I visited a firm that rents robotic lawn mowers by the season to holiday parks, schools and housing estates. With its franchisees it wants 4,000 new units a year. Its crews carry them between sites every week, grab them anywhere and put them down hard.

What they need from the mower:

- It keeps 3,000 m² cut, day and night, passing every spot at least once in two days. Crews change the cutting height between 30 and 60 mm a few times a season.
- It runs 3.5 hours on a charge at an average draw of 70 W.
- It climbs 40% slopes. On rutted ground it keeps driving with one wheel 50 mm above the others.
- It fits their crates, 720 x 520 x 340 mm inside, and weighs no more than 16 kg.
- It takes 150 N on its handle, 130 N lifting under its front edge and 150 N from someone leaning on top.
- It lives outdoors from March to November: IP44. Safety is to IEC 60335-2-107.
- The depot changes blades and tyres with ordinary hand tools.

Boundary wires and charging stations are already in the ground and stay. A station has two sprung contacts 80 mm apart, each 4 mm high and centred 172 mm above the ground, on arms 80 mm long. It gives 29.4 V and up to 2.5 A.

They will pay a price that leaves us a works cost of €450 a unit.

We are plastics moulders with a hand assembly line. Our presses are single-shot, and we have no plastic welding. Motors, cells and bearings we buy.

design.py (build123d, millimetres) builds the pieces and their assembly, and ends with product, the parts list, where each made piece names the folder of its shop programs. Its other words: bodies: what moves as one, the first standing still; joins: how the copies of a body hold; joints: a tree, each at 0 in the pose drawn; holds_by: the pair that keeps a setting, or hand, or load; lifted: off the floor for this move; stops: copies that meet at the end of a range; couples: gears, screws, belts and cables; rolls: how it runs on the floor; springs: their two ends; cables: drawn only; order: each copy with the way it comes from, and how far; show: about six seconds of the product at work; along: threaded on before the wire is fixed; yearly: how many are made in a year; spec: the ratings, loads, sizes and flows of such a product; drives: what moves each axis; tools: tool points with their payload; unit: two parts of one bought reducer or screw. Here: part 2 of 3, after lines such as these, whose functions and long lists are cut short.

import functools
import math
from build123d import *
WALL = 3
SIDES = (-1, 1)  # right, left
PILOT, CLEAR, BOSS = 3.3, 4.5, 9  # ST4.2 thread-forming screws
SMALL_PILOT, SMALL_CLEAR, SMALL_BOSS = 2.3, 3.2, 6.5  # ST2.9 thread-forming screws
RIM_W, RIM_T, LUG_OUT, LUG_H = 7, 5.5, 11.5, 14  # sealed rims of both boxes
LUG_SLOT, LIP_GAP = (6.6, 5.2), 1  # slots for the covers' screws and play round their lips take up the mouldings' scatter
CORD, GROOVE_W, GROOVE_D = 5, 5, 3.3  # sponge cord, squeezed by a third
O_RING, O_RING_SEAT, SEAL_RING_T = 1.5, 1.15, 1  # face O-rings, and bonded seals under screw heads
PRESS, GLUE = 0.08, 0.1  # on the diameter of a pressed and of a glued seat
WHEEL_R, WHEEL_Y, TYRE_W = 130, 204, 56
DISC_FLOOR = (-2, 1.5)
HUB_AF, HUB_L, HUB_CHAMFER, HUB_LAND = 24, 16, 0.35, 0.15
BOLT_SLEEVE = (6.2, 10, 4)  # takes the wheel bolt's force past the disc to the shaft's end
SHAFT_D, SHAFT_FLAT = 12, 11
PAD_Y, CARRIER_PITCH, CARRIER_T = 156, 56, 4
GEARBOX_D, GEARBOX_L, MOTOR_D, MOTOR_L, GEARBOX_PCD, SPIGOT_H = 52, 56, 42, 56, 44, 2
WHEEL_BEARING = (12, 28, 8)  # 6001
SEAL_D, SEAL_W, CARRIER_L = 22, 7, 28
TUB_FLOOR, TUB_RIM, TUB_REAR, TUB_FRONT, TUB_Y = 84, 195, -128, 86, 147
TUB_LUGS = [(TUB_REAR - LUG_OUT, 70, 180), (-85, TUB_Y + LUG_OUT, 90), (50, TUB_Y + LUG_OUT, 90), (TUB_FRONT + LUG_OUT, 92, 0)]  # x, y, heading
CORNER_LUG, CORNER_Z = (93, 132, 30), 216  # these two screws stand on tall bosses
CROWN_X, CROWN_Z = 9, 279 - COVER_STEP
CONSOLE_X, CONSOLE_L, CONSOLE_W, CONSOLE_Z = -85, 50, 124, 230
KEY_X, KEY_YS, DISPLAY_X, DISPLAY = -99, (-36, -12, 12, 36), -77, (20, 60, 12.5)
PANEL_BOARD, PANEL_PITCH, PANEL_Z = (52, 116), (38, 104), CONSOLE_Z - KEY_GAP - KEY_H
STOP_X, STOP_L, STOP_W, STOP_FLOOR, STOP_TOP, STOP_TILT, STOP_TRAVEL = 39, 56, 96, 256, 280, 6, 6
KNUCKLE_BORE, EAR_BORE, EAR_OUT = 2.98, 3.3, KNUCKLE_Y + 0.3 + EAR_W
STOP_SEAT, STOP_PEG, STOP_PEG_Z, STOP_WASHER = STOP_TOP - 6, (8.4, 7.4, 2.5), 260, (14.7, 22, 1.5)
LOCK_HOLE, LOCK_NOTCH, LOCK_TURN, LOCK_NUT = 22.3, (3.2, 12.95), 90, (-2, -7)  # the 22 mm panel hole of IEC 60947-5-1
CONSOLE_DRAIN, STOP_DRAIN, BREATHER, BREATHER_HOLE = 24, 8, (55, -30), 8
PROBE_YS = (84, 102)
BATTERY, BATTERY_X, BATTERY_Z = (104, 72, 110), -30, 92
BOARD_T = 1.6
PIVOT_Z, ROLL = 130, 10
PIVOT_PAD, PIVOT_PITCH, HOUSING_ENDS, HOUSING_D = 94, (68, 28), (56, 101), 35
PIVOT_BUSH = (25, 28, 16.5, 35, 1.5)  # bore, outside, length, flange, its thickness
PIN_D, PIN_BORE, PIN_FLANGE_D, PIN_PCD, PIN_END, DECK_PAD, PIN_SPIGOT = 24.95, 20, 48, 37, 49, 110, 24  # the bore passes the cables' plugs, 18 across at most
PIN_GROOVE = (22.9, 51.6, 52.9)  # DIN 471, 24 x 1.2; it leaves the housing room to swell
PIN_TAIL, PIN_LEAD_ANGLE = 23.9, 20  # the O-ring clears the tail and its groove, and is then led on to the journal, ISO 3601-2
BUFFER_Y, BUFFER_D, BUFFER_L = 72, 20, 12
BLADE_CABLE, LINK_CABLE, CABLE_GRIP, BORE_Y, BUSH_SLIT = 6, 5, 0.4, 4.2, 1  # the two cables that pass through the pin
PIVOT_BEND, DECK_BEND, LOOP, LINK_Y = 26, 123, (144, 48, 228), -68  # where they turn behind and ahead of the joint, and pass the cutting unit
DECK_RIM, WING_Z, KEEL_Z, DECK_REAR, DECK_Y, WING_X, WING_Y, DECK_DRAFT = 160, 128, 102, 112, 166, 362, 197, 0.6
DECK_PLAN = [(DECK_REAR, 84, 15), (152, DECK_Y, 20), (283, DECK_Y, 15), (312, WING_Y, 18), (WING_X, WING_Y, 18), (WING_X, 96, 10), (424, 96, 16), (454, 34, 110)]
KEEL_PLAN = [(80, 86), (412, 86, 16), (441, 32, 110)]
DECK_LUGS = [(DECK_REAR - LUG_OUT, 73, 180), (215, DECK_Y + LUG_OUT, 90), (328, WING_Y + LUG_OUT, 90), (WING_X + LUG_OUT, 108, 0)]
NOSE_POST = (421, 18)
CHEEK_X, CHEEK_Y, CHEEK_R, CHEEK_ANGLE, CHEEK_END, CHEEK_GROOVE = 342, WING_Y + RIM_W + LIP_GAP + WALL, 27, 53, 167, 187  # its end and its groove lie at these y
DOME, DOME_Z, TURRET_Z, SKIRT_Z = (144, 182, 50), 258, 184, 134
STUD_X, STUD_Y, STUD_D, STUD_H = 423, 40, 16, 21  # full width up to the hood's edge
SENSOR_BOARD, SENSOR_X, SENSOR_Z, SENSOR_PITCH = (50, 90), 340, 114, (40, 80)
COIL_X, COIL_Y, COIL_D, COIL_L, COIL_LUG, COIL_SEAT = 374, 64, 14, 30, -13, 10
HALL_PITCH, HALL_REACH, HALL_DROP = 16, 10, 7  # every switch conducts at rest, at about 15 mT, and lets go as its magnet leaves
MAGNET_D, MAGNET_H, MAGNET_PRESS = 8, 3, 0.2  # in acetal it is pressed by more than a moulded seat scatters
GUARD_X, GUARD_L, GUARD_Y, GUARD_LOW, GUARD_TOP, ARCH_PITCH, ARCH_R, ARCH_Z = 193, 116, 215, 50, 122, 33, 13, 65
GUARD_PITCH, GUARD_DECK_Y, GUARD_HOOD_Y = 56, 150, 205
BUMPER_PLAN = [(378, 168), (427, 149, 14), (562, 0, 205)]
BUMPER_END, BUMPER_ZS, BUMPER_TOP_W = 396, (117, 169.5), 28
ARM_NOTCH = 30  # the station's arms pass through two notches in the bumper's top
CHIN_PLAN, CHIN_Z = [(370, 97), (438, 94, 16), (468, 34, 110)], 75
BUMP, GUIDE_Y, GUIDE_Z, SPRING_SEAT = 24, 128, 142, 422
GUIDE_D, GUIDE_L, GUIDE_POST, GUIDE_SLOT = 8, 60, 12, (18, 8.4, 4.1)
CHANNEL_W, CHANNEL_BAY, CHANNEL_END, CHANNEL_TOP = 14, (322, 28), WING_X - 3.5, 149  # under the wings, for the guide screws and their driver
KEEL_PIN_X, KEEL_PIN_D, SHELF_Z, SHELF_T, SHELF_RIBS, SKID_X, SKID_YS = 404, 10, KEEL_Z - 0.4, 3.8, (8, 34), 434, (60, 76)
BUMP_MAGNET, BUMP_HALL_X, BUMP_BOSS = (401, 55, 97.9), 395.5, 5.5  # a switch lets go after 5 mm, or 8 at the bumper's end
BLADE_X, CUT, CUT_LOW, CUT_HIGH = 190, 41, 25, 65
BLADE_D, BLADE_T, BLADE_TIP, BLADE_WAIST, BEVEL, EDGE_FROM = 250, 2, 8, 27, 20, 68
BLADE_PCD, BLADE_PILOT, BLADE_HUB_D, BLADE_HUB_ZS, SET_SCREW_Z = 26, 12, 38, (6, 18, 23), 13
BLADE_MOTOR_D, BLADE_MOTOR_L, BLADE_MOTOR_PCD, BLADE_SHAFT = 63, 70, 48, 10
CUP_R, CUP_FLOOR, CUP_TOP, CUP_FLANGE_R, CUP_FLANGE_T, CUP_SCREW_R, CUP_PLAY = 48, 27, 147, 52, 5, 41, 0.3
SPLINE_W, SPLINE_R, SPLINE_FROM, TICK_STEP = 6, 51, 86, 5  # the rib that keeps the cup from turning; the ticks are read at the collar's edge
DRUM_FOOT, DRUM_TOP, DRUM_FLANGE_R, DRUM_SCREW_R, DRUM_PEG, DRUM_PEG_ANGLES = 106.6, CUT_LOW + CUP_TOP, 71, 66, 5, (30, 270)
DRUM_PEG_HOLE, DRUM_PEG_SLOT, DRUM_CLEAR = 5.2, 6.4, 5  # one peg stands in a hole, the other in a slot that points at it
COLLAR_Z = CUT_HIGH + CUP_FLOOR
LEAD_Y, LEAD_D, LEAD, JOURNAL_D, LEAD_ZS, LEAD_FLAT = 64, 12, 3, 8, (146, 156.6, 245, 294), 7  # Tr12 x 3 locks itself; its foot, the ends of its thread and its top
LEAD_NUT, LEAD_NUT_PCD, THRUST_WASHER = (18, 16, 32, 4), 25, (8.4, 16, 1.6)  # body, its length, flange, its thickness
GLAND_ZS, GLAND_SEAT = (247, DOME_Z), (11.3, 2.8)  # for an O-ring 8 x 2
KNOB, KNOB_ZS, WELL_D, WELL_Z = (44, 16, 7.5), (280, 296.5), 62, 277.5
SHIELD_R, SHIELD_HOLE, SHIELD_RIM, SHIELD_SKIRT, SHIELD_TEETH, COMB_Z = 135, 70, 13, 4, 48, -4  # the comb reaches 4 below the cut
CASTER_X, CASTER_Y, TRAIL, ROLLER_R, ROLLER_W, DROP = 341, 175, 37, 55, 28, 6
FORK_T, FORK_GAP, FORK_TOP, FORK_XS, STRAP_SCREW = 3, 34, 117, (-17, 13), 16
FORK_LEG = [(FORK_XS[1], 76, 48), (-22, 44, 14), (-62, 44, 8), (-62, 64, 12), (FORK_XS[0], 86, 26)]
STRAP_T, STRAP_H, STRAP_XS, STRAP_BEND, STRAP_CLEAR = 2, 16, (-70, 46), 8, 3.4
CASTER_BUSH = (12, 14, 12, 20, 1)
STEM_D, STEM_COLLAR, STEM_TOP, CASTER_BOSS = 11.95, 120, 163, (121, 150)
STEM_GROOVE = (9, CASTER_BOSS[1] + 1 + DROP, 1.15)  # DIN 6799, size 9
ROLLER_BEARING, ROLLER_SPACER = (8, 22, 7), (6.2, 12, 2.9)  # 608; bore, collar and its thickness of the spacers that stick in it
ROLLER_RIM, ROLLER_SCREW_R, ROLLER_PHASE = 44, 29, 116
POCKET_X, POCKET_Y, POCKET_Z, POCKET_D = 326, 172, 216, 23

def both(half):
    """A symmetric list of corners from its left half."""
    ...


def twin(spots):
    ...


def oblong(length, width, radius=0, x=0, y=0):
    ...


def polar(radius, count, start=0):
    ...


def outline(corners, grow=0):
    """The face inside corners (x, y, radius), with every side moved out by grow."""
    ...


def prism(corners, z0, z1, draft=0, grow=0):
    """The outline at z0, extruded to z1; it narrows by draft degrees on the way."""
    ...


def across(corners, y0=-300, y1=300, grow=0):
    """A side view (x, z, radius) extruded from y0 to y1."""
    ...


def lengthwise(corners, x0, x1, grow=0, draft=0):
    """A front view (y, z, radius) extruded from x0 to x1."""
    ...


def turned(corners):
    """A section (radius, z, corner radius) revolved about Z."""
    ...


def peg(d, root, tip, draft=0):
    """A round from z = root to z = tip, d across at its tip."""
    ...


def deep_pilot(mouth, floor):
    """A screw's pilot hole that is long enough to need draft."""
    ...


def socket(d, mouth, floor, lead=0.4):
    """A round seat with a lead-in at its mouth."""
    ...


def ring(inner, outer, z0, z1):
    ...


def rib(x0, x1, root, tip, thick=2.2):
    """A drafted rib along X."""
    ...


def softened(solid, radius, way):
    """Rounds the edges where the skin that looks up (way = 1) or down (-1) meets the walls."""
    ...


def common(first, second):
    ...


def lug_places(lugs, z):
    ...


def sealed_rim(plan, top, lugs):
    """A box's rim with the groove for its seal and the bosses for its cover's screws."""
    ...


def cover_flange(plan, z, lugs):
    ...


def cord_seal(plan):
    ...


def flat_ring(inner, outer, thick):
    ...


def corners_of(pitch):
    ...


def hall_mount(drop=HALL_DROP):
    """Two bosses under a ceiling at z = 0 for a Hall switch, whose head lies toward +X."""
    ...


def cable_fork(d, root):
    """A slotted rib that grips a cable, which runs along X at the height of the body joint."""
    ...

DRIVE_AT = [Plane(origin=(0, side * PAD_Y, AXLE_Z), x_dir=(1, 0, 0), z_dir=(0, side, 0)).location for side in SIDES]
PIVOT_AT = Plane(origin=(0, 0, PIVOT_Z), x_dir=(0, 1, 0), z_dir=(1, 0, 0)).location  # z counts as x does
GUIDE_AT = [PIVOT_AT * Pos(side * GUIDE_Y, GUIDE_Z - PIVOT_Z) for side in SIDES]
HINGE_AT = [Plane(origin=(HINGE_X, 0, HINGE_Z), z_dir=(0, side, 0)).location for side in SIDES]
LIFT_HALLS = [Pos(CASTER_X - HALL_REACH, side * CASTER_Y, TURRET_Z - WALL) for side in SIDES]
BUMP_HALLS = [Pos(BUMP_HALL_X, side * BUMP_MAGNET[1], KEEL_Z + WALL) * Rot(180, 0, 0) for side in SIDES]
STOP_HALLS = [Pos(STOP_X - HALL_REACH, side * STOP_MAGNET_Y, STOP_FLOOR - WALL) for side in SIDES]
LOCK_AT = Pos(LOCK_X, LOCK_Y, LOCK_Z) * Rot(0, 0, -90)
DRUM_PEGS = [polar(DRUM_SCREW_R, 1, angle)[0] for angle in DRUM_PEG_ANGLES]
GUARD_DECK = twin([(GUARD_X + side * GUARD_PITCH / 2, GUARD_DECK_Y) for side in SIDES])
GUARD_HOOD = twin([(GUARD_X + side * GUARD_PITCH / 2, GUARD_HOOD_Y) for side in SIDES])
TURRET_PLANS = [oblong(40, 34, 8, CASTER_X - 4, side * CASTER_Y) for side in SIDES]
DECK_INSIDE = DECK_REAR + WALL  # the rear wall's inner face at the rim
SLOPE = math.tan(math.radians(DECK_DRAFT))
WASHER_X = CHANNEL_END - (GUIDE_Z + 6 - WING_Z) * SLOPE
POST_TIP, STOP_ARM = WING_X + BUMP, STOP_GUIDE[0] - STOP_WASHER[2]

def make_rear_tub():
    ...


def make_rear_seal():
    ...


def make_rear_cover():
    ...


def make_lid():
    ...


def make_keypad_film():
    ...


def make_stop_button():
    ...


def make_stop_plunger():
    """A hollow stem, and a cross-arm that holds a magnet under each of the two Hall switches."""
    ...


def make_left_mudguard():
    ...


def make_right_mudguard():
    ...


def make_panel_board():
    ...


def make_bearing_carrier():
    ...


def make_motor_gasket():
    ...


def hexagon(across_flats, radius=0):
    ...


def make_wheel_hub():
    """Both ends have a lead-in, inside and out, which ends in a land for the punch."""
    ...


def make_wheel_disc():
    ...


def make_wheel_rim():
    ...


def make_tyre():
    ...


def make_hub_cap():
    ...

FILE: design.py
PIN_SHOULDER, PIN_NOSE = HOUSING_ENDS[1] + PIVOT_BUSH[4], DECK_PAD + 3
PIN_LEAD = (PIN_D - PIN_TAIL) / 2 / math.tan(math.radians(PIN_LEAD_ANGLE))


def make_pivot_pin():
    r, tail, rim, spigot, (groove, g0, g1) = PIN_D / 2, PIN_TAIL / 2, PIN_FLANGE_D / 2, PIN_SPIGOT / 2, PIN_GROOVE
    with BuildPart() as pin:
        add(turned([(PIN_BORE / 2, PIN_END), (tail - 0.3, PIN_END), (tail, PIN_END + 0.3), (tail, g0), (groove / 2, g0), (groove / 2, g1), (tail, g1), (r, g1 + PIN_LEAD), (r, PIN_SHOULDER),
                    (rim - 0.5, PIN_SHOULDER), (rim, PIN_SHOULDER + 0.5), (rim, DECK_PAD), (spigot, DECK_PAD), (spigot, PIN_NOSE - 0.5), (spigot - 0.5, PIN_NOSE), (PIN_BORE / 2, PIN_NOSE)]))
        with PolarLocations(PIN_PCD / 2, 4, 45):
            add(peg(5, PIN_SHOULDER, DECK_PAD), mode=Mode.SUBTRACT)  # M5
    return pin.part


def make_cable_bush():
    """Grips both cables in the pin's rear end. It is slipped over them by two slits, which the bore presses shut."""
    r = PIN_BORE / 2 + BUSH_SLIT / math.pi
    with BuildPart() as bush:
        add(turned([(0, -1.5), (r + 1.4, -1.5), (r + 1.4, 0), (r, 0), (r, 6.5), (r - 0.6, 8), (0, 8)]))
        for side, d in zip(SIDES, (LINK_CABLE, BLADE_CABLE)):
            with Locations((side * BORE_Y, 0)):
                add([peg(d - CABLE_GRIP, -1.5, 8), prism(oblong(r, BUSH_SLIT, 0, side * r / 2), -1.5, 8)], mode=Mode.SUBTRACT)
    return bush.part


# ---------------------------------------------------------------- front deck
@functools.cache
def deck_body(inset):
    keel = softened(prism(both(KEEL_PLAN), WING_Z + 6, KEEL_Z + inset, 6, -0.5 - inset), 6 - inset, -1)
    channels = [prism(oblong(CHANNEL_END - start, width, 0, (CHANNEL_END + start) / 2, side * GUIDE_Y), WING_Z, CHANNEL_TOP + inset, DECK_DRAFT, inset)
                for start, width in ((0, CHANNEL_W), CHANNEL_BAY) for side in SIDES]
    wings = prism(oblong(600, 600, 0, 300), WING_Z + inset, DECK_RIM + 5) - channels
    return common(prism(both(DECK_PLAN), DECK_RIM, KEEL_Z - 5, DECK_DRAFT, -inset), keel + wings)


def guide_slot():
    return prism(oblong(*GUIDE_SLOT), CHANNEL_END - 1, WING_X, -0.6)


def make_front_deck():
    floor, (low, high), seat, nest = KEEL_Z + WALL, CASTER_BOSS, CASTER_BUSH[1] / 2, BUMPER_SPRING["outer"] / 2 + 0.3
    with BuildPart() as deck:
        add([deck_body(0), sealed_rim(DECK_PLAN, DECK_RIM, DECK_LUGS)])
        with Locations(PIVOT_AT):
            add(peg(PIN_FLANGE_D - 1, DECK_REAR + 2, DECK_PAD, 1))
        with Locations(*GUIDE_AT):
            add(turned([(0, WING_X - 2), (nest + 2, WING_X - 2), (nest + 1.9, WING_X + 3), (nest + 0.2, WING_X + 3), (nest, WING_X), (0, WING_X)]))  # the spring's nest
        with Locations((KEEL_PIN_X, 0)):
            add(peg(KEEL_PIN_D, KEEL_Z + 1, KEEL_Z - 6, 0.6))
            add(peg(KEEL_PIN_D - 5, floor, KEEL_Z - 3.5, 1), mode=Mode.SUBTRACT)
        add(deck_body(WALL), mode=Mode.SUBTRACT)
        with Locations((BLADE_X, 0)):
            add(peg(2 * CUP_R + 7, floor - 1, COLLAR_Z, 1))
            add(peg(2 * (CUP_R + CUP_PLAY), COLLAR_Z, floor, 0.6), mode=Mode.SUBTRACT)
            with Locations(*DRUM_PEGS):
                add(turned([(0, floor - 1), (DRUM_PEG / 2, floor - 1), (DRUM_PEG / 2, DRUM_FOOT + WALL), (DRUM_PEG / 2 - 1, DRUM_FOOT + 2 * WALL), (0, DRUM_FOOT + 2 * WALL)]))
            with PolarLocations(DRUM_SCREW_R, 6):
                add([peg(BOSS, floor - 1, DRUM_FOOT, 1), peg(BOSS, floor - 1, COLLAR_Z, 1)])
                add(peg(PILOT, DRUM_FOOT, COLLAR_Z + 3), mode=Mode.SUBTRACT)
        with Locations(*twin([(CASTER_X, CASTER_Y)])):
            add(turned([(0, low), (seat + 3, low), (seat + 3.4, WING_Z + 1), (seat + 3, high), (0, high)]))
            with PolarLocations(0, 4):
                add(rib(seat + 1, seat + 8, WING_Z + 2, high - 4))
            add(turned([(0, low), (seat + 0.4, low), (seat, low + 0.4), (seat, high - 0.4), (seat + 0.4, high), (0, high)]), mode=Mode.SUBTRACT)  # reamed H7
        with Locations(*GUARD_DECK):
            add([peg(BOSS, WING_Z + 1, GUARD_TOP, 1), peg(BOSS, WING_Z + 1, GUARD_TOP + 15, 1)])
            add(peg(PILOT, GUARD_TOP, GUARD_TOP + 12), mode=Mode.SUBTRACT)
        with Locations(*[(SENSOR_X + x, y) for x, y in corners_of(SENSOR_PITCH)]):
            add(peg(SMALL_BOSS, floor - 1, SENSOR_Z, 1))
            add(peg(SMALL_PILOT, SENSOR_Z, floor), mode=Mode.SUBTRACT)
        with Locations(*twin([(COIL_X, COIL_Y)])):
            add([peg(COIL_D + 4, floor - 1, floor + COIL_SEAT, 1), Pos(COIL_LUG, 0) * peg(SMALL_BOSS, floor - 1, floor + COIL_SEAT, 1)])
            add([peg(COIL_D + 0.2, floor + COIL_SEAT, floor, 0.6), Pos(COIL_LUG, 0) * peg(SMALL_PILOT, floor + COIL_SEAT, floor)], mode=Mode.SUBTRACT)
        with Locations(*twin([NOSE_POST])):
            add(peg(BOSS, floor - 1, DECK_RIM, 2))
            add([peg(4.5, KEEL_Z, DECK_RIM - LUG_H, 2), peg(PILOT, DECK_RIM, DECK_RIM - LUG_H + WALL)], mode=Mode.SUBTRACT)
        with Locations(*BUMP_HALLS):
            add(hall_mount(BUMP_BOSS))
            with GridLocations(0, HALL_PITCH, 1, 2):  # these bosses are low, so their pilots go on into the floor
                add(peg(SMALL_PILOT, -BUMP_BOSS, HALL_DROP - BUMP_BOSS), mode=Mode.SUBTRACT)
        with Locations((290, LINK_Y)):
            add(cable_fork(LINK_CABLE, floor - 1))
        with Locations(PIVOT_AT):
            add([peg(PIN_SPIGOT + 0.2, DECK_PAD, DECK_INSIDE + 2), peg(PIN_SPIGOT + 4, DECK_PAD, DECK_PAD + O_RING_SEAT)], mode=Mode.SUBTRACT)
            with PolarLocations(PIN_PCD / 2, 4, 45):
                add(peg(5.5, DECK_PAD, DECK_INSIDE + 2), mode=Mode.SUBTRACT)
        with Locations(*GUIDE_AT):
            add(guide_slot(), mode=Mode.SUBTRACT)
    return deck.part


def make_deck_seal():
    return cord_seal(DECK_PLAN)


def deck_domes(inset):
    """The dome over the cutting unit and the turrets over the caster stems."""
    dome = softened(prism(oblong(*DOME, BLADE_X + 2), DECK_RIM, DOME_Z - inset, 1.5, -inset), 16 - inset, 1)
    return [dome, *(softened(prism(plan, DECK_RIM, TURRET_Z - inset, 1.5, -inset), 5 - inset, 1) for plan in TURRET_PLANS)]


def cheek_spot(y):
    return WING_X + (CHEEK_Y - y) / math.tan(math.radians(CHEEK_ANGLE)), y


def cheek(side, top, reach=0, grow=0):
    """What the cheek before a caster encloses; the bumper's end passes inside it."""
    plan = [(CHEEK_X - reach, CHEEK_Y), (WING_X, CHEEK_Y, CHEEK_R), cheek_spot(CHEEK_END - reach), (CHEEK_X - reach, CHEEK_END - reach)]
    return prism([(x, side * y, *r) for x, y, *r in plan], top, SKIRT_Z, -1, grow)


def make_deck_cover():
    top, plan, post, lip, (low, high), r = DECK_RIM + WALL, both(DECK_PLAN), POCKET_Z - WALL, WALL + LIP_GAP, GLAND_ZS, THRUST_WASHER[1] / 2
    with BuildPart() as cheeks:
        add([cheek(side, top) - cheek(side, DECK_RIM, 12, -WALL) for side in SIDES])
        with Locations(*twin([cheek_spot(CHEEK_GROOVE)])):
            add(peg(2.4, top + 1, SKIRT_Z - 1, 0.55).translate((0.7, 0)), mode=Mode.SUBTRACT)  # the groove down each cheek
    with BuildPart() as cover:
        add([cover_flange(DECK_PLAN, DECK_RIM, DECK_LUGS), cheeks.part, *deck_domes(0)])
        add(prism(plan, DECK_RIM + 1, DECK_RIM - 7, 1, -lip) - prism(plan, DECK_RIM + 1, DECK_RIM - 7, -1, -lip - 2))
        with Locations((DECK_REAR - RIM_W - LIP_GAP - 1.2, 0)):  # a second lip holds the rim above the body joint
            add([prism(oblong(2.4, 100), DECK_RIM, DECK_RIM - 5, 1), prism(oblong(5, 100, 0, 1.3), DECK_RIM, top, 1)])
        add([*deck_domes(WALL), *(prism(turret, DECK_RIM, DECK_RIM - 8, -1.5, -WALL) for turret in TURRET_PLANS)], mode=Mode.SUBTRACT)
        with Locations(*twin([(POCKET_X, POCKET_Y)])):
            add(peg(BOSS, TURRET_Z - 2.5, post, 1))
            add(deep_pilot(post, TURRET_Z), mode=Mode.SUBTRACT)
        with Locations(*[(0, y) for y in (-60, -20, 20, 60)]):
            add(rib(275, 400, DECK_RIM + 1, DECK_RIM - 6, 1.8))
        with Locations(*LIFT_HALLS):
            add(hall_mount())
        with Locations((BLADE_X, LEAD_Y)):
            add(peg(2 * r, high - 1, low, 1))
            add([peg(JOURNAL_D + 0.3, low, high), socket(GLAND_SEAT[0], low, low + GLAND_SEAT[1], 0.6)], mode=Mode.SUBTRACT)
        with Locations(*twin([(STUD_X, STUD_Y)])):
            add([peg(5.5, DECK_RIM, top), peg(9.2, top - O_RING_SEAT, top)], mode=Mode.SUBTRACT)
        with Locations(*twin([NOSE_POST])):
            add(peg(CLEAR + 0.5, DECK_RIM, top), mode=Mode.SUBTRACT)
    return cover.part


def make_charging_stud():
    r = STUD_D / 2
    with BuildPart() as stud:
        add(turned([(2.5, 0), (r, 0), (r, STUD_H - 1.5), (r - 1.5, STUD_H), (0, STUD_H), (0, 10), (2.5, 10)]))  # M5
    return stud.part


def guard_body(inset):
    return softened(prism(oblong(GUARD_L, 120, 6, 0, GUARD_Y - 60), GUARD_LOW, GUARD_TOP - inset, 1, 1 - inset), 4 - inset, 1)


def guard_openings(grow=0):
    arches = [across([(x - ARCH_R - 1, 40), (x + ARCH_R + 1, 40), (x + ARCH_R, ARCH_Z + ARCH_R, ARCH_R - 0.5), (x - ARCH_R, ARCH_Z + ARCH_R, ARCH_R - 0.5)], 200, 300, grow) for x in (-ARCH_PITCH, 0, ARCH_PITCH)]
    inner = GUARD_DECK_Y - 9
    return [*arches, lengthwise([(40, 40), (GUARD_Y - 4, 40), (GUARD_Y - 8, 96, 15), (172, 114, 20), (inner + 0.2, 114), (inner, 140), (40, 140)], -120, 120, grow)]


def make_side_guard():
    with BuildPart() as guard:
        add(guard_body(0))
        add([guard_body(WALL), *guard_openings()], mode=Mode.SUBTRACT)
        with Locations(*[Pos(side * ARCH_PITCH / 2, GUARD_Y) * Rot(0, 0, 90) for side in SIDES]):  # behind the two thin teeth
            add(rib(-9, -0.8, GUARD_TOP - 2.5, GUARD_LOW + 2, 2.6))
        with Locations(*[(x - GUARD_X, y) for x, y in GUARD_DECK + GUARD_HOOD if y > 0]):
            add(peg(CLEAR, GUARD_TOP - WALL, GUARD_TOP), mode=Mode.SUBTRACT)
    return guard.part


@functools.cache
def bumper_body(inset):
    """The band, and the chin under it."""
    low, high = BUMPER_ZS
    band, chin = ([(BUMPER_END - 20, z), (500, z + 1.3), (500, high - 1.3), (BUMPER_END - 20, high)] for z in (low, CHIN_Z))
    band = common(prism(both(BUMPER_PLAN), low - 5, high + 5, grow=-inset), across(band, grow=-inset))
    chin = common(prism(both(CHIN_PLAN), low + 6, CHIN_Z - 5, 6, -inset), across(chin, grow=-inset))
    return softened(softened(band, 7 - inset, 1), 4 - inset, -1) + softened(chin, 6 - inset, -1)


def bumper_back():
    return [prism(both([(340, 183), *BUMPER_PLAN[1:]]), GUIDE_Z, 230, grow=-BUMPER_TOP_W), prism(oblong(200, 500, 0, BUMPER_END - 100), 60, 230)]


def bumper_bar(width, low, high, y=0, tip=BUMPER_END):
    """A rib that runs aft from the bumper's front wall."""
    return lengthwise(oblong(width, high - low, 0, y, (low + high) / 2), 480, tip, draft=0.55)


def make_bumper():
    floor, (x, y, z) = WASHER_X + GUIDE_L, BUMP_MAGNET
    with BuildPart() as inside:
        with Locations(*GUIDE_AT):
            add(peg(GUIDE_POST, 465, POST_TIP, 0.6))
            with PolarLocations(0, 4):
                add(rib(3, 12.5, 465, SPRING_SEAT, 2.4))
        add(bumper_bar(200, SHELF_Z - SHELF_T, SHELF_Z))
        for side in SIDES:
            add([bumper_bar(3.4, CHIN_Z, SHELF_Z - 1, side * rib_y) for rib_y in SHELF_RIBS])
            add([bumper_bar(3.4, DECK_RIM + WALL + 0.1, BUMPER_ZS[1] - 1.4, side * skid_y, SKID_X) for skid_y in SKID_YS])
            add(bumper_bar(MAGNET_D + 6, z - WALL, SHELF_Z - 1, side * y))  # a trough, whose rear end holds a magnet
            add(lengthwise(oblong(MAGNET_D - 3, 8, 0, side * y, z + 4.6), 480, x, draft=-0.55), mode=Mode.SUBTRACT)
        add(bumper_body(WALL / 2), mode=Mode.INTERSECT)
    with BuildPart() as bumper:
        add(bumper_body(0))
        add([bumper_body(WALL), *bumper_back()], mode=Mode.SUBTRACT)
        add(inside.part)
        with Locations(*GUIDE_AT):
            add([peg(GUIDE_D - PRESS, POST_TIP, floor, 0.55), deep_pilot(floor, floor + 23.5)], mode=Mode.SUBTRACT)
        add(lengthwise(oblong(KEEL_PIN_D + 0.5, 12, 0, 0, SHELF_Z), KEEL_PIN_X + BUMP + KEEL_PIN_D, BUMPER_END, draft=-0.55), mode=Mode.SUBTRACT)
        add([lengthwise(oblong(ARM_NOTCH, 40, 3, side * STUD_Y, DECK_RIM + WALL + 20), 500, 440, draft=-0.55) for side in SIDES], mode=Mode.SUBTRACT)
        with Locations(*twin([(x, y)])):
            add(prism(oblong(3 * MAGNET_D + GLUE, MAGNET_D + GLUE, MAGNET_D / 2, -MAGNET_D), z, KEEL_Z), mode=Mode.SUBTRACT)
    return bumper.part


# ---------------------------------------------------------------- cutting unit
def lug_draft():
    """What a degree of draft takes off the underside of the cup's lug."""
    return across([(-30, CUP_TOP - 1), (30, CUP_TOP - 1), (30, CUP_TOP), (-30, CUP_TOP)], CUP_FLANGE_R, 100).rotate(Axis((0, CUP_FLANGE_R, CUP_TOP), (1, 0, 0)), 1)


def make_motor_cup():
    """It slides in the drum, and carries the motor's heat down into the blade's draught."""
    inside, floor, top = CUP_R - 4, CUP_FLOOR + WALL, CUP_TOP + CUP_FLANGE_T
    with BuildPart() as cup:
        add(turned([(7, floor), (inside, floor, 1.5), (inside + 2, top), (CUP_FLANGE_R, top), (CUP_FLANGE_R, CUP_TOP), (CUP_R, CUP_TOP), (CUP_R, CUP_FLOOR, 1),
                    (14.2, CUP_FLOOR), (14, CUP_FLOOR - 7.5), (SEAL_D / 2 + 0.3, CUP_FLOOR - 7.5), (SEAL_D / 2, CUP_FLOOR - 7), (SEAL_D / 2, CUP_FLOOR), (7, CUP_FLOOR)]))
        add(lengthwise([(-1.5, SPLINE_FROM), (1.5, SPLINE_FROM), (SPLINE_W / 2, SPLINE_FROM + 3), (SPLINE_W / 2, top - 1), (-SPLINE_W / 2, top - 1), (-SPLINE_W / 2, SPLINE_FROM + 3)], CUP_R - 1, SPLINE_R, draft=1))
        with BuildSketch(Plane.XY.offset(CUP_TOP)):  # the lug for the nut
            add(outline([(-22, 40), (22, 40), (18, LEAD_Y + 13, 8), (-18, LEAD_Y + 13, 8)]))
            Circle(CUP_R, mode=Mode.SUBTRACT)
        extrude(amount=CUP_FLANGE_T)
        add(lug_draft(), mode=Mode.SUBTRACT)
        with Locations((0, LEAD_Y)):
            add(socket(LEAD_NUT[0] + 0.3, top, CUP_TOP), mode=Mode.SUBTRACT)
            with PolarLocations(LEAD_NUT_PCD / 2, 2):
                add(peg(3, CUP_TOP, top), mode=Mode.SUBTRACT)  # M3
        add(turned([(BLADE_MOTOR_D / 2 + 0.2, floor - 1), (BLADE_MOTOR_D / 2 + 2.6, floor - 1), (BLADE_MOTOR_D / 2 + 2.4, floor + 2.5), (BLADE_MOTOR_D / 2 + 0.6, floor + 2.5), (BLADE_MOTOR_D / 2 + 0.2, floor + 1)]))
        with PolarLocations(CUP_SCREW_R, 4, 45):
            add(prism([(-4.4, -4.4, 4.3), (4.6, -4.4), (4.6, 4.4), (-4.4, 4.4, 4.3)], floor - 1, floor + 10, 2))
            add(peg(4, CUP_FLOOR, CUP_FLOOR + 10), mode=Mode.SUBTRACT)  # M4
        with PolarLocations(BLADE_MOTOR_PCD / 2, 4):
            add(peg(CLEAR, CUP_FLOOR, floor), mode=Mode.SUBTRACT)
        for cut in range(CUT_LOW, CUT_HIGH, TICK_STEP):
            z = COLLAR_Z - cut
            add(ring(2 * CUP_R - 0.6, 2 * CUP_R + 2, z - 0.5, z + 0.5) & prism(oblong(10 if cut % 10 else 20, CUP_R, 0, 0, -CUP_R), z - 1, z + 1), mode=Mode.SUBTRACT)
    return cup.part


def drum_bore(grow=0):
    """It guides the cup at its top; a groove takes the cup's rib."""
    r = CUP_R + CUP_PLAY + grow
    return [peg(2 * r, DRUM_FOOT, DRUM_TOP, 0.55), prism(oblong(SPLINE_R + 0.6 + grow, SPLINE_W + CUP_PLAY + 2 * grow, 0, (SPLINE_R + 0.6 + grow) / 2), DRUM_TOP, DRUM_FOOT, -0.55)]


def make_height_drum():
    r, post = CUP_R + CUP_PLAY, LEAD_ZS[1] - THRUST_WASHER[2]
    start, end = Vector(DECK_BEND - BLADE_X, BORE_Y), Vector(LOOP[0] - BLADE_X, LOOP[1])  # the blade cable passes here
    near, far = (Vector(*spot, DRUM_FOOT) for spot in DRUM_PEGS)
    with BuildPart() as drum:
        add([*drum_bore(WALL), peg(2 * DRUM_FLANGE_R, DRUM_FOOT, DRUM_FOOT + WALL)])
        with Locations(Pos(0, LEAD_Y) * Rot(0, 0, 90)):  # the lead screw stands on this post
            add([peg(JOURNAL_D + 6, DRUM_FOOT + 2, post, 0.55), rib(r + 1 - LEAD_Y, -5, DRUM_FOOT + 2, post - 2, 3)])
            add([peg(JOURNAL_D + 0.2, DRUM_FOOT, post, 0.55), socket(JOURNAL_D, post, post - 1, 0.6)], mode=Mode.SUBTRACT)
        add([*drum_bore(), socket(2 * r - 1, DRUM_TOP, DRUM_TOP - 2, 1.2), socket(2 * r, DRUM_FOOT, DRUM_FOOT + 3, 2.5)], mode=Mode.SUBTRACT)
        with Locations(Plane(origin=start + (end - start) * 0.42, x_dir=end - start, z_dir=(0, 0, 1))):
            add(cable_fork(BLADE_CABLE, DRUM_FOOT + 2))
        with PolarLocations(DRUM_SCREW_R, 6):
            add(peg(DRUM_CLEAR, DRUM_FOOT, DRUM_FOOT + WALL), mode=Mode.SUBTRACT)
        with Locations(near):
            add(peg(DRUM_PEG_HOLE, 0, WALL), mode=Mode.SUBTRACT)
        with BuildSketch(Plane(origin=far, x_dir=near - far, z_dir=(0, 0, 1))):
            SlotOverall(DRUM_PEG_SLOT, DRUM_PEG_HOLE)
        extrude(amount=WALL, mode=Mode.SUBTRACT)
    return drum.part


def lead_flat(grow=0, draft=0):
    """What the flat takes off the lead screw's top."""
    return prism(oblong(4, 2 * JOURNAL_D, 0, LEAD_FLAT - JOURNAL_D / 2 + 2 + grow), LEAD_ZS[3], LEAD_ZS[3] - 10 + 5 * grow, draft)


def knob_body(inset):
    low, high = KNOB_ZS
    return softened(prism(oblong(*KNOB), low, high - inset, 2, -inset), 3.5 - inset, 1)


def make_height_knob():
    (low, high), end = KNOB_ZS, LEAD_ZS[3]
    with BuildPart() as knob:
        add([knob_body(0) - (knob_body(2.5) - peg(JOURNAL_D + 6, high, low - 1, 1))])
        add([peg(JOURNAL_D + 0.2, low, end, 0.55) - lead_flat(0.1, 0.55), socket(JOURNAL_D, low, low + 1, 0.8), peg(CLEAR, end, high)], mode=Mode.SUBTRACT)
    return knob.part


def make_wiper_ring():
    return flat_ring(2 * CUP_R - 0.6, 2 * DRUM_SCREW_R - BOSS - 1, 2)


def shield_section(drop=0):
    return [(SHIELD_HOLE / 2, CUP_FLOOR - drop), (96 - drop / 4, CUP_FLOOR - drop, 12 - drop), (126 - drop / 4, SHIELD_RIM - drop, 4 + drop), (SHIELD_R, SHIELD_RIM - drop)]


def make_blade_shield():
    under = CUP_FLOOR - WALL
    with BuildPart() as shield:
        add(turned(shield_section() + shield_section(WALL)[::-1]))
        with PolarLocations(0, 6, 15):
            with GridLocations(0, 14, 1, 2):
                add(rib(52, 104, under + 0.5, under - 6, 2) & turned([(0, 0), (125, 0), (125, 12), (95, CUP_FLOOR - 1), (0, CUP_FLOOR - 1)]))
        add(peg(2 * 54, under + 1, under - 6.5, 1) - peg(2 * 52, under - 6.5, under + 1, 1))
        add(turned([(SHIELD_R - 3.6, SHIELD_RIM - 2), (SHIELD_R, SHIELD_RIM - 2), (SHIELD_R, SHIELD_RIM - WALL), (SHIELD_R - 0.2, SHIELD_SKIRT), (SHIELD_R - 3.4, SHIELD_SKIRT)]))
        with PolarLocations(SHIELD_R - 1.85, SHIELD_TEETH):
            add(prism(oblong(3, 9), SHIELD_SKIRT + 0.5, COMB_Z, 2))
        with PolarLocations(CUP_SCREW_R, 4, 45):
            add(peg(CLEAR, under, CUP_FLOOR), mode=Mode.SUBTRACT)
    return shield.part


def make_blade_hub():
    r, (floor, top, rim) = BLADE_HUB_D / 2, BLADE_HUB_ZS
    with BuildPart() as hub:
        add(turned([(2.75, 0), (BLADE_PILOT / 2 - 0.3, 0), (BLADE_PILOT / 2, 0.3), (BLADE_PILOT / 2, BLADE_T), (r, BLADE_T), (r, rim - 0.5), (r - 0.5, rim), (15, rim), (15, top),
                    (BLADE_SHAFT / 2, top), (BLADE_SHAFT / 2, floor), (2.75, floor)]))
        with PolarLocations(BLADE_PCD / 2, 4, 45):
            add(peg(5, BLADE_T, BLADE_T + 12), mode=Mode.SUBTRACT)  # M5
        with Locations(Pos(0, 0, SET_SCREW_Z) * Rot(0, 90, 0)):
            add(peg(5, 0, r), mode=Mode.SUBTRACT)  # M5, on the shaft's flat
    return hub.part


def blade_corners():
    arm = [(BLADE_D / 2, -BLADE_TIP / 2, 1), (BLADE_D / 2, BLADE_TIP / 2, 1), (BLADE_WAIST, BLADE_WAIST, 18)]
    return [(*tuple(Vector(x, y).rotate(Axis.Z, 90 * k))[:2], r) for k in range(4) for x, y, r in arm]


def blade_edges():
    """The line of each arm's cutting edge, with the steel on its left: it rises out of the arm's side and runs on past the tip."""
    tip, waist = Vector(BLADE_D / 2, -BLADE_TIP / 2), Vector(BLADE_WAIST, -BLADE_WAIST)
    way = (tip - waist).normalized()
    start = waist + way * (EDGE_FROM - BLADE_WAIST)
    line = [start - way.rotate(Axis.Z, 20) * 24, start, tip + way * 10]
    return [[p.rotate(Axis.Z, 90 * k) for p in line] for k in range(4)]


def make_blade():
    width = (BLADE_T + 0.2) / math.tan(math.radians(BEVEL))
    with BuildPart() as blade:
        with BuildSketch():
            add(outline(blade_corners()))
            Circle(BLADE_PILOT / 2 + 0.1, mode=Mode.SUBTRACT)
            with PolarLocations(BLADE_PCD / 2, 4, 45):
                Circle(2.75, mode=Mode.SUBTRACT)
        extrude(amount=BLADE_T)
        for line in blade_edges():
            path = Wire.make_polygon(line, close=False)
            with BuildSketch(Plane(origin=line[0], x_dir=(path % 0).rotate(Axis.Z, 90), z_dir=path % 0)):
                Polygon((-width, -BLADE_T - 0.2), (width, BLADE_T + 0.2), (-width, BLADE_T + 0.2), align=None)
            sweep(path=path, transition=Transition.RIGHT, mode=Mode.SUBTRACT)
    return blade.part


# ---------------------------------------------------------------- casters
def make_caster_stem():
    r, (groove, low, width) = STEM_D / 2, STEM_GROOVE
    with BuildPart() as stem:
        add(turned([(3, FORK_TOP), (9.5, FORK_TOP), (9.5, STEM_COLLAR), (r, STEM_COLLAR), (r, low), (groove / 2, low), (groove / 2, low + width), (r, low + width), (r, STEM_TOP - 0.5), (r - 0.5, STEM_TOP),
                    (MAGNET_D / 2 + 0.025, STEM_TOP), (MAGNET_D / 2 + 0.025, STEM_TOP - MAGNET_H), (0, STEM_TOP - MAGNET_H), (0, FORK_TOP + 16), (3, FORK_TOP + 16)]))  # M6
    return stem.part


def make_caster_fork():
    half = FORK_GAP / 2
    with BuildPart() as fork:
        add(lengthwise([(-half - FORK_T, 30), (-half, 30), (-half, FORK_TOP - FORK_T, FORK_T), (half, FORK_TOP - FORK_T, FORK_T), (half, 30), (half + FORK_T, 30),
                        (half + FORK_T, FORK_TOP, 2 * FORK_T), (-half - FORK_T, FORK_TOP, 2 * FORK_T)], -80, 30))
        add(across([(FORK_XS[0], FORK_TOP + 1), (FORK_XS[1], FORK_TOP + 1), *FORK_LEG]), mode=Mode.INTERSECT)
        add(peg(6.4, FORK_TOP - 4, FORK_TOP), mode=Mode.SUBTRACT)
        for x, d in ((-TRAIL, 6.2), (-TRAIL - STRAP_SCREW, 3)):  # axle, M3
            with Locations(Pos(x, 0, ROLLER_R) * Rot(90, 0, 0)):
                Cylinder(d / 2, 2 * FORK_GAP, mode=Mode.SUBTRACT)
    return fork.part


def make_guard_strap():
    half, (rear, front) = FORK_GAP / 2 + FORK_T, STRAP_XS
    with BuildPart() as strap:
        add(prism(both([(front - STRAP_T, half, STRAP_BEND), (rear, half), (rear, half + STRAP_T), (front, half + STRAP_T, STRAP_BEND + STRAP_T)]), ROLLER_R - STRAP_H / 2, ROLLER_R + STRAP_H / 2))
        add(across(oblong(2 * (front - rear), STRAP_H, 4, front, ROLLER_R)), mode=Mode.INTERSECT)
        for x, d in ((-TRAIL, 6.4), (-TRAIL - STRAP_SCREW, STRAP_CLEAR)):
            with Locations(Pos(x, 0, ROLLER_R) * Rot(90, 0, 0)):
                Cylinder(d / 2, 2 * FORK_GAP, mode=Mode.SUBTRACT)
    return strap.part


def make_roller_shell():
    half, seat, floor = ROLLER_W / 2, (ROLLER_BEARING[1] - PRESS) / 2, ROLLER_W / 2 - ROLLER_BEARING[2]
    with BuildPart() as shell:
        add(turned([(seat - 2.5, 0), (seat - 0.3, 0), (seat - 0.2, floor - 2.4), (seat + 2.5, floor - 2.4), (seat + 2.6, half - 2.5), (ROLLER_RIM - 2.6, half - 2.5, 1), (ROLLER_RIM - 2.2, 0), (ROLLER_RIM - 0.1, 0),
                    (ROLLER_RIM + 0.1, half - 2.5), (ROLLER_RIM + 4, half - 2.5), (ROLLER_RIM + 3.9, half, 1), (seat + 0.3, half), (seat, half - 0.3), (seat, floor), (seat - 2.4, floor)]))
        with PolarLocations(ROLLER_SCREW_R, 2):
            add([peg(10, half - 2, floor - 1, 1), peg(SMALL_BOSS, floor, 0, 1)])
            add([peg(6.2, half, half - 4.5, 1), peg(SMALL_CLEAR, half, 0)], mode=Mode.SUBTRACT)
        with PolarLocations(ROLLER_SCREW_R, 2, 90):
            add(peg(SMALL_BOSS, half - 2, 0, 1))
            add(peg(SMALL_PILOT, 0, half - 2.5), mode=Mode.SUBTRACT)
    return shell.part


def make_roller_tyre():
    half = ROLLER_W / 2
    with BuildPart() as tyre:
        add(turned(both([(ROLLER_RIM - 0.1, half - 2.5), (ROLLER_RIM + 4.2, half - 2.5), (ROLLER_RIM + 4.2, half), (ROLLER_R, half, 6)])))
    return tyre.part


# ---------------------------------------------------------------- bought parts
def tapping_screw(d, length):
    """ISO 7049 pan head with a cross recess."""
    head, high = {4.2: (8, 3.5), 2.9: (5.5, 2.4)}[d]
    with BuildPart() as screw:
        add(turned([(0, -length), (0.1 * d, -length), (d / 2, 0.8 * d - length), (d / 2, 0), (head / 2, 0), (head / 2, 0.58 * high), (0.325 * head, high), (0, high)]))
        with Locations((0, 0, high)):
            Box(0.5 * head, 0.12 * head, high, mode=Mode.SUBTRACT)
            Box(0.12 * head, 0.5 * head, high, mode=Mode.SUBTRACT)
    return screw.part


def socket_screw(d, length, button=False):
    """ISO 4762 cap head or ISO 7380 button head."""
    r, high = ({3: 2.85, 4: 3.8, 5: 4.75, 6: 5.25}[d], 0.55 * d) if button else ({3: 2.75, 4: 3.5, 5: 4.25, 6: 5}[d], d)
    crown = [(r, 0.15 * high), (0.9 * r, 0.4 * high), (0.42 * r, high)] if button else [(r, 0.9 * high), (0.9 * r, high)]
    with BuildPart() as screw:
        add(turned([(0, -length), (0.39 * d, -length), (d / 2, 0.12 * d - length), (d / 2, 0), (r, 0), *crown, (0, high)]))
        add(prism(hexagon(d * (0.62 if button else 0.8)), high / 2, high), mode=Mode.SUBTRACT)
    return screw.part


def make_set_screw():
    with BuildPart() as screw:
        add(turned([(0, -12), (1.9, -12), (2.5, -11.4), (2.5, 0), (0, 0)]))
        add(prism(hexagon(2.5), -2.3, 0), mode=Mode.SUBTRACT)
    return screw.part


def nut(d, flats, high, collar=0):
    with BuildPart() as part:
        add([prism(hexagon(flats), 0, high), peg(flats - 0.6, 0, high + collar)])
        add(peg(d, 0, high + collar), mode=Mode.SUBTRACT)
    return part.part


def solid_round(d, length):
    with BuildPart() as part:
        add(peg(d, 0, length))
    return part.part


def o_ring(bore, cord):
    with BuildPart() as seal:
        Torus((bore + cord) / 2, cord / 2)
    return seal.part


def make_hinge_pin():
    """ISO 8746, 3 x 12: a ridge stands up on both sides of each of its three grooves."""
    with BuildPart() as pin:
        with BuildSketch():
            Circle(1.5)
            for side in (-17, 17):
                with PolarLocations(1.39, 3, side - 90):
                    Circle(0.21)
            with PolarLocations(1.5, 3, -90):
                Rectangle(0.6, 0.6, rotation=45, mode=Mode.SUBTRACT)
        extrude(amount=-11.1)
        with Locations((0, 0, -11.55)):
            Cone(1.14, 1.47, 0.9)
        with BuildSketch(Plane.XZ):
            with BuildLine():
                TangentArc((0, 1.8), (2.6, 0), tangent=(1, 0))
                Polyline((2.6, 0), (0, 0), (0, 1.8))
            make_face()
        revolve(axis=Axis.Z)
    return pin.part


def flanged_bush(bore, outside, length, flange, thick):
    with BuildPart() as bush:
        add(turned([(bore / 2 + 0.02, thick), (flange / 2, thick), (flange / 2, 0), (outside / 2, 0), (outside / 2, thick - length + 0.8), (outside / 2 - 0.3, thick - length), (bore / 2 + 0.02, thick - length)]))
    return bush.part

def shaft_seal(d):
    r, out = d / 2, SEAL_D / 2
    with BuildPart() as seal:
        add(turned([(out - 0.3, 0), (out, 0.7), (out, 6.3), (out - 0.3, SEAL_W), (out - 1.3, SEAL_W), (out - 1.4, 2), (r + 2.1, 2), (r + 2.1, 6.6), (r + 1.6, 6.6), (r, 5), (r + 1.4, 2), (r + 1.5, 0)]))
    return seal.part


def open_clip(groove, outside, thick, mouth):  # without its lugs
    with BuildPart() as clip:
        add(ring(groove, outside, 0, thick))
        add(prism([(0, -mouth / 2), (outside, -mouth), (outside, mouth), (0, mouth / 2)], 0, thick), mode=Mode.SUBTRACT)
    return clip.part


def make_gearmotor():
    with BuildPart() as case:
        add(turned([(7.6, SPIGOT_H), (13.95, SPIGOT_H), (13.95, 0), (GEARBOX_D / 2, 0), (GEARBOX_D / 2, -GEARBOX_L, 2), (MOTOR_D / 2, -GEARBOX_L), (MOTOR_D / 2, -GEARBOX_L - MOTOR_L, 3),
                    (0, -GEARBOX_L - MOTOR_L), (0, -20.1), (9.05, -20.1), (9.05, -9.9), (7.6, -9.9)]))
        with PolarLocations(GEARBOX_PCD / 2, 4):
            add(peg(4, 0, -10), mode=Mode.SUBTRACT)
    return case.part


HUB_SEAT = WHEEL_Y - PAD_Y + DISC_FLOOR[0] - HUB_L
SHAFT_END = WHEEL_Y - PAD_Y + DISC_FLOOR[1] - BOLT_SLEEVE[2]


def make_gearmotor_shaft():
    with BuildPart() as shaft:
        add(turned([(0, -20), (9, -20), (9, -10), (7.5, -10), (7.5, SPIGOT_H), (SHAFT_D / 2, SPIGOT_H), (SHAFT_D / 2, SHAFT_END - 0.6), (SHAFT_D / 2 - 0.6, SHAFT_END), (3, SHAFT_END), (3, SHAFT_END - 18), (0, SHAFT_END - 18)]))
        add(prism(oblong(4, SHAFT_D, 0, SHAFT_FLAT - SHAFT_D / 2 + 2), HUB_SEAT, SHAFT_END), mode=Mode.SUBTRACT)
    return shaft.part


def make_blade_motor():
    r = BLADE_MOTOR_D / 2
    with BuildPart() as case:
        add(turned([(BLADE_SHAFT / 2 + 0.05, 0), (r, 0), (r, BLADE_MOTOR_L - 5, 4), (13, BLADE_MOTOR_L - 5), (12, BLADE_MOTOR_L), (0, BLADE_MOTOR_L), (0, 55.1), (15.1, 55.1), (15.1, 14.9), (BLADE_SHAFT / 2 + 0.05, 14.9)]))
        with PolarLocations(BLADE_MOTOR_PCD / 2, 4):
            add(peg(4, 0, 10), mode=Mode.SUBTRACT)
    return case.part


ROTOR_END = BLADE_HUB_ZS[0] - CUP_FLOOR - WALL


def make_blade_rotor():
    r = BLADE_SHAFT / 2 - 0.005
    with BuildPart() as rotor:
        add(turned([(0, 55), (15, 55), (15, 15), (r, 15), (r, ROTOR_END + 0.5), (r - 0.5, ROTOR_END), (2.5, ROTOR_END), (2.5, ROTOR_END + 14), (0, ROTOR_END + 14)]))
        add(prism(oblong(2, BLADE_SHAFT, 0, BLADE_SHAFT / 2 + 0.5), ROTOR_END, ROTOR_END + 11), mode=Mode.SUBTRACT)
    return rotor.part


def make_lead_screw():  # its thread is drawn plain
    (foot, start, end, top), r = LEAD_ZS, JOURNAL_D / 2
    with BuildPart() as screw:
        add(turned([(0, foot), (r - 0.8, foot), (r, foot + 0.8), (r, start), (LEAD_D / 2, start), (LEAD_D / 2, end), (r, end), (r, top - 0.8), (r - 0.8, top), (2, top), (2, top - 11), (0, top - 11)]))
        add(lead_flat(), mode=Mode.SUBTRACT)
    return screw.part


def make_lead_nut():
    """Its flange lies on z = 0."""
    body, length, flange, thick = LEAD_NUT
    with BuildPart() as part:
        add(turned([(LEAD_D / 2, thick), (flange / 2, thick), (flange / 2, 0), (body / 2, 0), (body / 2, thick - length + 0.5), (body / 2 - 0.5, thick - length), (LEAD_D / 2, thick - length)]))
        with PolarLocations(LEAD_NUT_PCD / 2, 2):
            add(peg(3.4, 0, thick), mode=Mode.SUBTRACT)
    return part.part


def make_key_switch_head():
    """The panel's face is z = 0."""
    with BuildPart() as head:
        add(turned([(0, -2), (8, -2), (8, -16), (11, -16), (11, 0), (15, 0), (15, 7.5), (13.5, 9), (9.65, 9), (9.65, 2), (0, 2)]))
        add(prism(oblong(3, 2.4, 0, 0, 11.5), -1.6, 0))
    return head.part


def make_key_switch_nut():
    with BuildPart() as part:
        add(ring(22, 28.6, *LOCK_NUT))
        with PolarLocations(14.6, 12):
            add(peg(2.4, *LOCK_NUT), mode=Mode.SUBTRACT)
    return part.part


def make_key_switch_lock():
    """With its key in, which comes out at OFF."""
    with BuildPart() as lock:
        add(turned([(0, 2), (9.5, 2), (9.5, 9.9), (8.9, 10.5), (0, 10.5)]))
        add([lengthwise(oblong(8, 21, 0, 0, 19.5), -1, 1), lengthwise(oblong(24, 20, 7, 0, 32), -1, 1)])
        with Locations(Pos(0, 0, 37) * Rot(0, 90, 0)):
            add(peg(5, -1, 1), mode=Mode.SUBTRACT)
    return lock.part


def make_key_switch_contacts():
    with BuildPart() as block:
        add([prism(oblong(30, 34), -20, -12), prism(oblong(9.8, 40), -45, -20)])  # the carrier, which clamps on the barrel, and one contact block
        add(peg(22.1, -16, -12), mode=Mode.SUBTRACT)
        with GridLocations(0, 30, 1, 2):
            add(peg(6.6, -45, -41), mode=Mode.SUBTRACT)
            add(peg(5.8, -43, -41))  # terminal screws
        with GridLocations(0, 40, 1, 2):
            add(prism(oblong(5, 8), -39, -35), mode=Mode.SUBTRACT)
    return block.part


def make_outer_spacer():
    """Two meet in the middle of a roller; both ends of the bore and the collar lead in."""
    (bore, collar, thick), r, half = ROLLER_SPACER, ROLLER_BEARING[0] / 2 - 0.01, ROLLER_W / 2
    end = half + thick
    with BuildPart() as spacer:
        add(turned([(bore / 2 + 0.2, 0), (r - 0.2, 0), (r, 0.6), (r, half), (collar / 2, half), (collar / 2, end - 1), (collar / 2 - 1, end), (bore / 2 + 0.7, end), (bore / 2, end - 0.7), (bore / 2, 0.6)]))
    return spacer.part


def make_battery():
    with BuildPart() as pack:
        Box(*BATTERY, align=(Align.CENTER, Align.CENTER, Align.MIN))
        fillet(pack.edges(), 4)
    return pack.part


def make_display():
    with BuildPart() as module:
        with Locations((0, 0, DISPLAY[2])):
            Box(*DISPLAY[:2], 6, align=(Align.CENTER, Align.CENTER, Align.MAX))
        with GridLocations(DISPLAY[0] - 3, 0, 2, 1):
            Box(2.5, 25, DISPLAY[2] - 6, align=(Align.CENTER, Align.CENTER, Align.MIN))
    return module.part


def make_hall_switch():
    """Its flange hangs from z = 0."""
    with BuildPart() as switch:
        add([prism(oblong(12, 25, 2, 1.5), -WALL, 0), prism(oblong(8, 22, 0, HALL_REACH), -WALL, 3)])
        with GridLocations(0, HALL_PITCH, 1, 2):
            add(peg(SMALL_CLEAR, -WALL, 0), mode=Mode.SUBTRACT)
    return switch.part


def make_boundary_coil():
    r = COIL_D / 2
    with BuildPart() as coil:
        add(turned([(0, 0), (r - 0.5, 0), (r, 0.5), (r, COIL_SEAT + 2), (r - 1, COIL_SEAT + 2), (r - 1, COIL_L - 3), (r, COIL_L - 3), (r, COIL_L), (0, COIL_L)]))
        add(prism(oblong(4 - COIL_LUG, 7, 3, COIL_LUG / 2 - 2), COIL_SEAT, COIL_SEAT + 2))
        with Locations((COIL_LUG, 0)):
            add(peg(SMALL_CLEAR, COIL_SEAT, COIL_SEAT + 2), mode=Mode.SUBTRACT)
    return coil.part


def make_roll_buffer():
    with BuildPart() as buffer:
        add(turned([(CLEAR / 2, 0), (BUFFER_D / 2, 0), (BUFFER_D / 2, BUFFER_L, 1.5), (4.6, BUFFER_L), (4.6, 4), (CLEAR / 2, 4)]))
    return buffer.part


def ring_terminal(d):
    """Lies under z = 0, its barrel toward +X."""
    with BuildPart() as terminal:
        add([peg(d + 4, -0.8, 0), prism(oblong(14, 4, 0, 9), -0.8, 0), prism(oblong(7, 4, 0, 13), -4, -0.4)])
        add(peg(d + 0.3, -1, 0), mode=Mode.SUBTRACT)
    return terminal.part


STOP_SPRING = dict(wire=1.3, outer=22.5, active_coils=3, free_length=27, fitted_length=STOP_SEAT - STOP_FLOOR)  # 8 to 13 N
# The two bumper springs give 19 to 130 N and take 1.8 J, the braking wheels 1.2 J more; the mower brings 2.1 J at full speed
BUMPER_SPRING = dict(wire=2, outer=22.5, active_coils=7, free_length=64, fitted_length=SPRING_SEAT - WING_X)


def make_stop_spring():
    return flat_ring(STOP_SPRING["outer"] - 2 * STOP_SPRING["wire"], STOP_SPRING["outer"], STOP_SPRING["fitted_length"])


def make_bumper_spring():
    return flat_ring(BUMPER_SPRING["outer"] - 2 * BUMPER_SPRING["wire"], BUMPER_SPRING["outer"], BUMPER_SPRING["fitted_length"])


# ---------------------------------------------------------------- assembly
def up(z):
    return Pos(0, 0, z)


def down(z):
    return Pos(0, 0, z) * Rot(180, 0, 0)


def spread(places, spots, then=Location()):
    return [place * Pos(*spot) * then for place in places for spot in spots]


HERE = [Location()]
DRUM_AT, LEAD_AT = Pos(BLADE_X, 0), Pos(BLADE_X, LEAD_Y)
CUP_AT = DRUM_AT * up(CUT)
BLADE_AT, NUT_AT = CUP_AT * Rot(0, 0, 45), LEAD_AT * up(CUT + CUP_TOP + CUP_FLANGE_T)
CASTER_AT = [Pos(CASTER_X, side * CASTER_Y) for side in SIDES]
AXLE_AT = [place * Pos(-TRAIL, 0, ROLLER_R) * Rot(90, 0, 0) for place in CASTER_AT]
SHELL_AT = [place * Rot(0, 0, ROLLER_PHASE) * turn for place in AXLE_AT for turn in (Location(), Rot(0, 0, 90) * Rot(180, 0, 0))]
FACE_AT = [place * turn for place in AXLE_AT for turn in (Location(), Rot(180, 0, 0))]
HALL_AT = [place * up(-drop) for places, drop in ((LIFT_HALLS, HALL_DROP), (BUMP_HALLS, BUMP_BOSS), (STOP_HALLS, HALL_DROP)) for place in places]
PANEL_AT = Pos(CONSOLE_X, 0, PANEL_Z - BOARD_T)
STUD_AT = [Pos(x, y, DECK_RIM) * Rot(0, 0, 180) for x, y in twin([(STUD_X, STUD_Y)])]
PROBE_AT = [Pos(CROWN_X, y, CROWN_Z + 0.4) * Rot(0, 0, 180) for y in PROBE_YS]
STRAP_FACE = FORK_GAP / 2 + FORK_T + STRAP_T
# Screws that pass through a box's wall: a bonded seal lies at each of these places, under the head
GEARMOTOR_SCREW_AT = spread(DRIVE_AT, polar(GEARBOX_PCD / 2, 4), up(CARRIER_T))
CUP_SCREW_AT = spread([CUP_AT], polar(BLADE_MOTOR_PCD / 2, 4), down(CUP_FLOOR))
PIN_SCREW_AT = [PIVOT_AT * Pos(y, z, DECK_INSIDE + (DECK_RIM - PIVOT_Z - z) * SLOPE) for y, z in polar(PIN_PCD / 2, 4, 45)]
NOSE_SCREW_AT = spread(HERE, twin([NOSE_POST]), up(DECK_RIM + WALL))
ON_SEAL = up(SEAL_RING_T)

if __name__ == "__main__":
    screw_13, screw_16, small_screw = tapping_screw(4.2, 13), tapping_screw(4.2, 16), tapping_screw(2.9, 9.5)
    tyre, disc, rim, cap, hub, carrier = make_tyre(), make_wheel_disc(), make_wheel_rim(), make_hub_cap(), make_wheel_hub(), make_bearing_carrier()
    gearmotor, gearmotor_shaft, gasket, wheel_seal = make_gearmotor(), make_gearmotor_shaft(), make_motor_gasket(), shaft_seal(SHAFT_D)
    wheel_inner, wheel_outer, roller_inner, roller_outer = flat_ring(12, 17.1, 8), flat_ring(17.7, 28, 8), flat_ring(8, 12.5, 7), flat_ring(13.1, 22, 7)
    stem, fork, strap, shell, roller_tyre = make_caster_stem(), make_caster_fork(), make_guard_strap(), make_roller_shell(), make_roller_tyre()
    pivot_bush, caster_bush, thrust_washer = flanged_bush(*PIVOT_BUSH), flanged_bush(*CASTER_BUSH), flat_ring(*THRUST_WASHER)
    side_guard, stud, spring, buffer = make_side_guard(), make_charging_stud(), make_bumper_spring(), make_roll_buffer()
    hall, coil, magnet, hinge_pin = make_hall_switch(), make_boundary_coil(), solid_round(MAGNET_D, MAGNET_H), make_hinge_pin()
    ring_screw, shell_screw, guide_screw, corner_screw = tapping_screw(2.9, 13), tapping_screw(2.9, 19), tapping_screw(4.2, 80), tapping_screw(4.2, 32)
    motor_screw, cup_screw, pin_screw, wheel_bolt, stud_screw = socket_screw(4, 12), socket_screw(4, 10), socket_screw(5, 12, True), socket_screw(6, 20), socket_screw(5, 10)
    blade_screw, stem_screw, axle_bolt, strap_screw, probe = socket_screw(5, 10, True), socket_screw(6, 16, True), socket_screw(6, 55, True), socket_screw(3, 5, True), socket_screw(4, 12, True)
    washer_4, washer_6, hood_washer, lock_nut, probe_nut = flat_ring(4.3, 12, 1), flat_ring(6.4, 18, 1.6), flat_ring(4.3, 16, 1), nut(6, 10, 5.2, 1.8), nut(4, 7, 3.2, 1.8)
    seal_4, seal_5, stud_ring = flat_ring(4.9, 8.6, SEAL_RING_T), flat_ring(5.7, 9, SEAL_RING_T), o_ring(6, O_RING)
    wave_washer, bolt_sleeve, button_screw, nut_screw = flat_ring(5.3, 10, 0.5), flat_ring(*BOLT_SLEEVE), socket_screw(4, 10, True), socket_screw(3, 10)
    sleeve, outer_spacer = flat_ring(CLEAR, GUIDE_D - 0.04, GUIDE_L), make_outer_spacer()
    stem_clip, terminal_4, terminal_5 = open_clip(9, 18.5, 1.1, 7.6), ring_terminal(4), ring_terminal(5)
    bearing_zs = [(0, 0, SPIGOT_H + k * WHEEL_BEARING[2]) for k in range(2)]
    cover_lugs = [Pos(x, y, TUB_RIM + WALL) for x, y, _ in twin(TUB_LUGS)]
    assembly = Compound(children=[
        Location() * make_rear_tub(),  # Rear tub-1
        up(TUB_RIM - GROOVE_D / 2) * make_rear_seal(),  # Rear seal-1
        Location() * make_rear_cover(),  # Rear cover-1
        Location() * make_right_mudguard(),  # Right mudguard-1
        Location() * make_left_mudguard(),  # Left mudguard-1
        *[place * screw_13 for place in cover_lugs[:2] + cover_lugs[6:]],  # Cover screw
        *[place * corner_screw for place in lug_places([CORNER_LUG], CORNER_Z)],  # Corner screw
        *[place * up(WALL) * screw_16 for place in cover_lugs[2:6]],  # Mudguard screw
        Location() * make_lid(),  # Lid-1
        *[place * up(EAR_OUT + 0.3) * hinge_pin for place in HINGE_AT],  # Hinge pin
        Pos(CONSOLE_X, 0, CONSOLE_Z) * make_keypad_film(),  # Keypad film-1
        PANEL_AT * make_panel_board(),  # Panel board-1
        Pos(DISPLAY_X, 0, PANEL_Z) * make_display(),  # Display-1
        *[place * small_screw for place in spread([PANEL_AT], corners_of(PANEL_PITCH), down(0))],  # Panel screw
        Pos(STOP_X, 0) * make_stop_button(),  # Stop button-1
        Pos(STOP_X, 0, STOP_FLOOR) * make_stop_spring(),  # Stop spring-1
        Pos(STOP_X, 0) * make_stop_plunger(),  # Stop plunger-1
        Pos(STOP_X, 0, STOP_ARM) * flat_ring(*STOP_WASHER),  # Stop washer-1
        Pos(STOP_X, 0) * down(STOP_PEG_Z - WALL) * screw_13,  # Stop screw-1
        Pos(*BREATHER, STOP_FLOOR) * solid_round(14, 0.3),  # Breather-1
        LOCK_AT * make_key_switch_head(),  # Key switch head-1
        LOCK_AT * up(-WALL - LOCK_NUT[0]) * make_key_switch_nut(),  # Key switch nut-1
        LOCK_AT * Rot(0, 0, -LOCK_TURN / 2) * make_key_switch_lock(),  # Key switch lock-1
        LOCK_AT * make_key_switch_contacts(),  # Key switch contacts-1
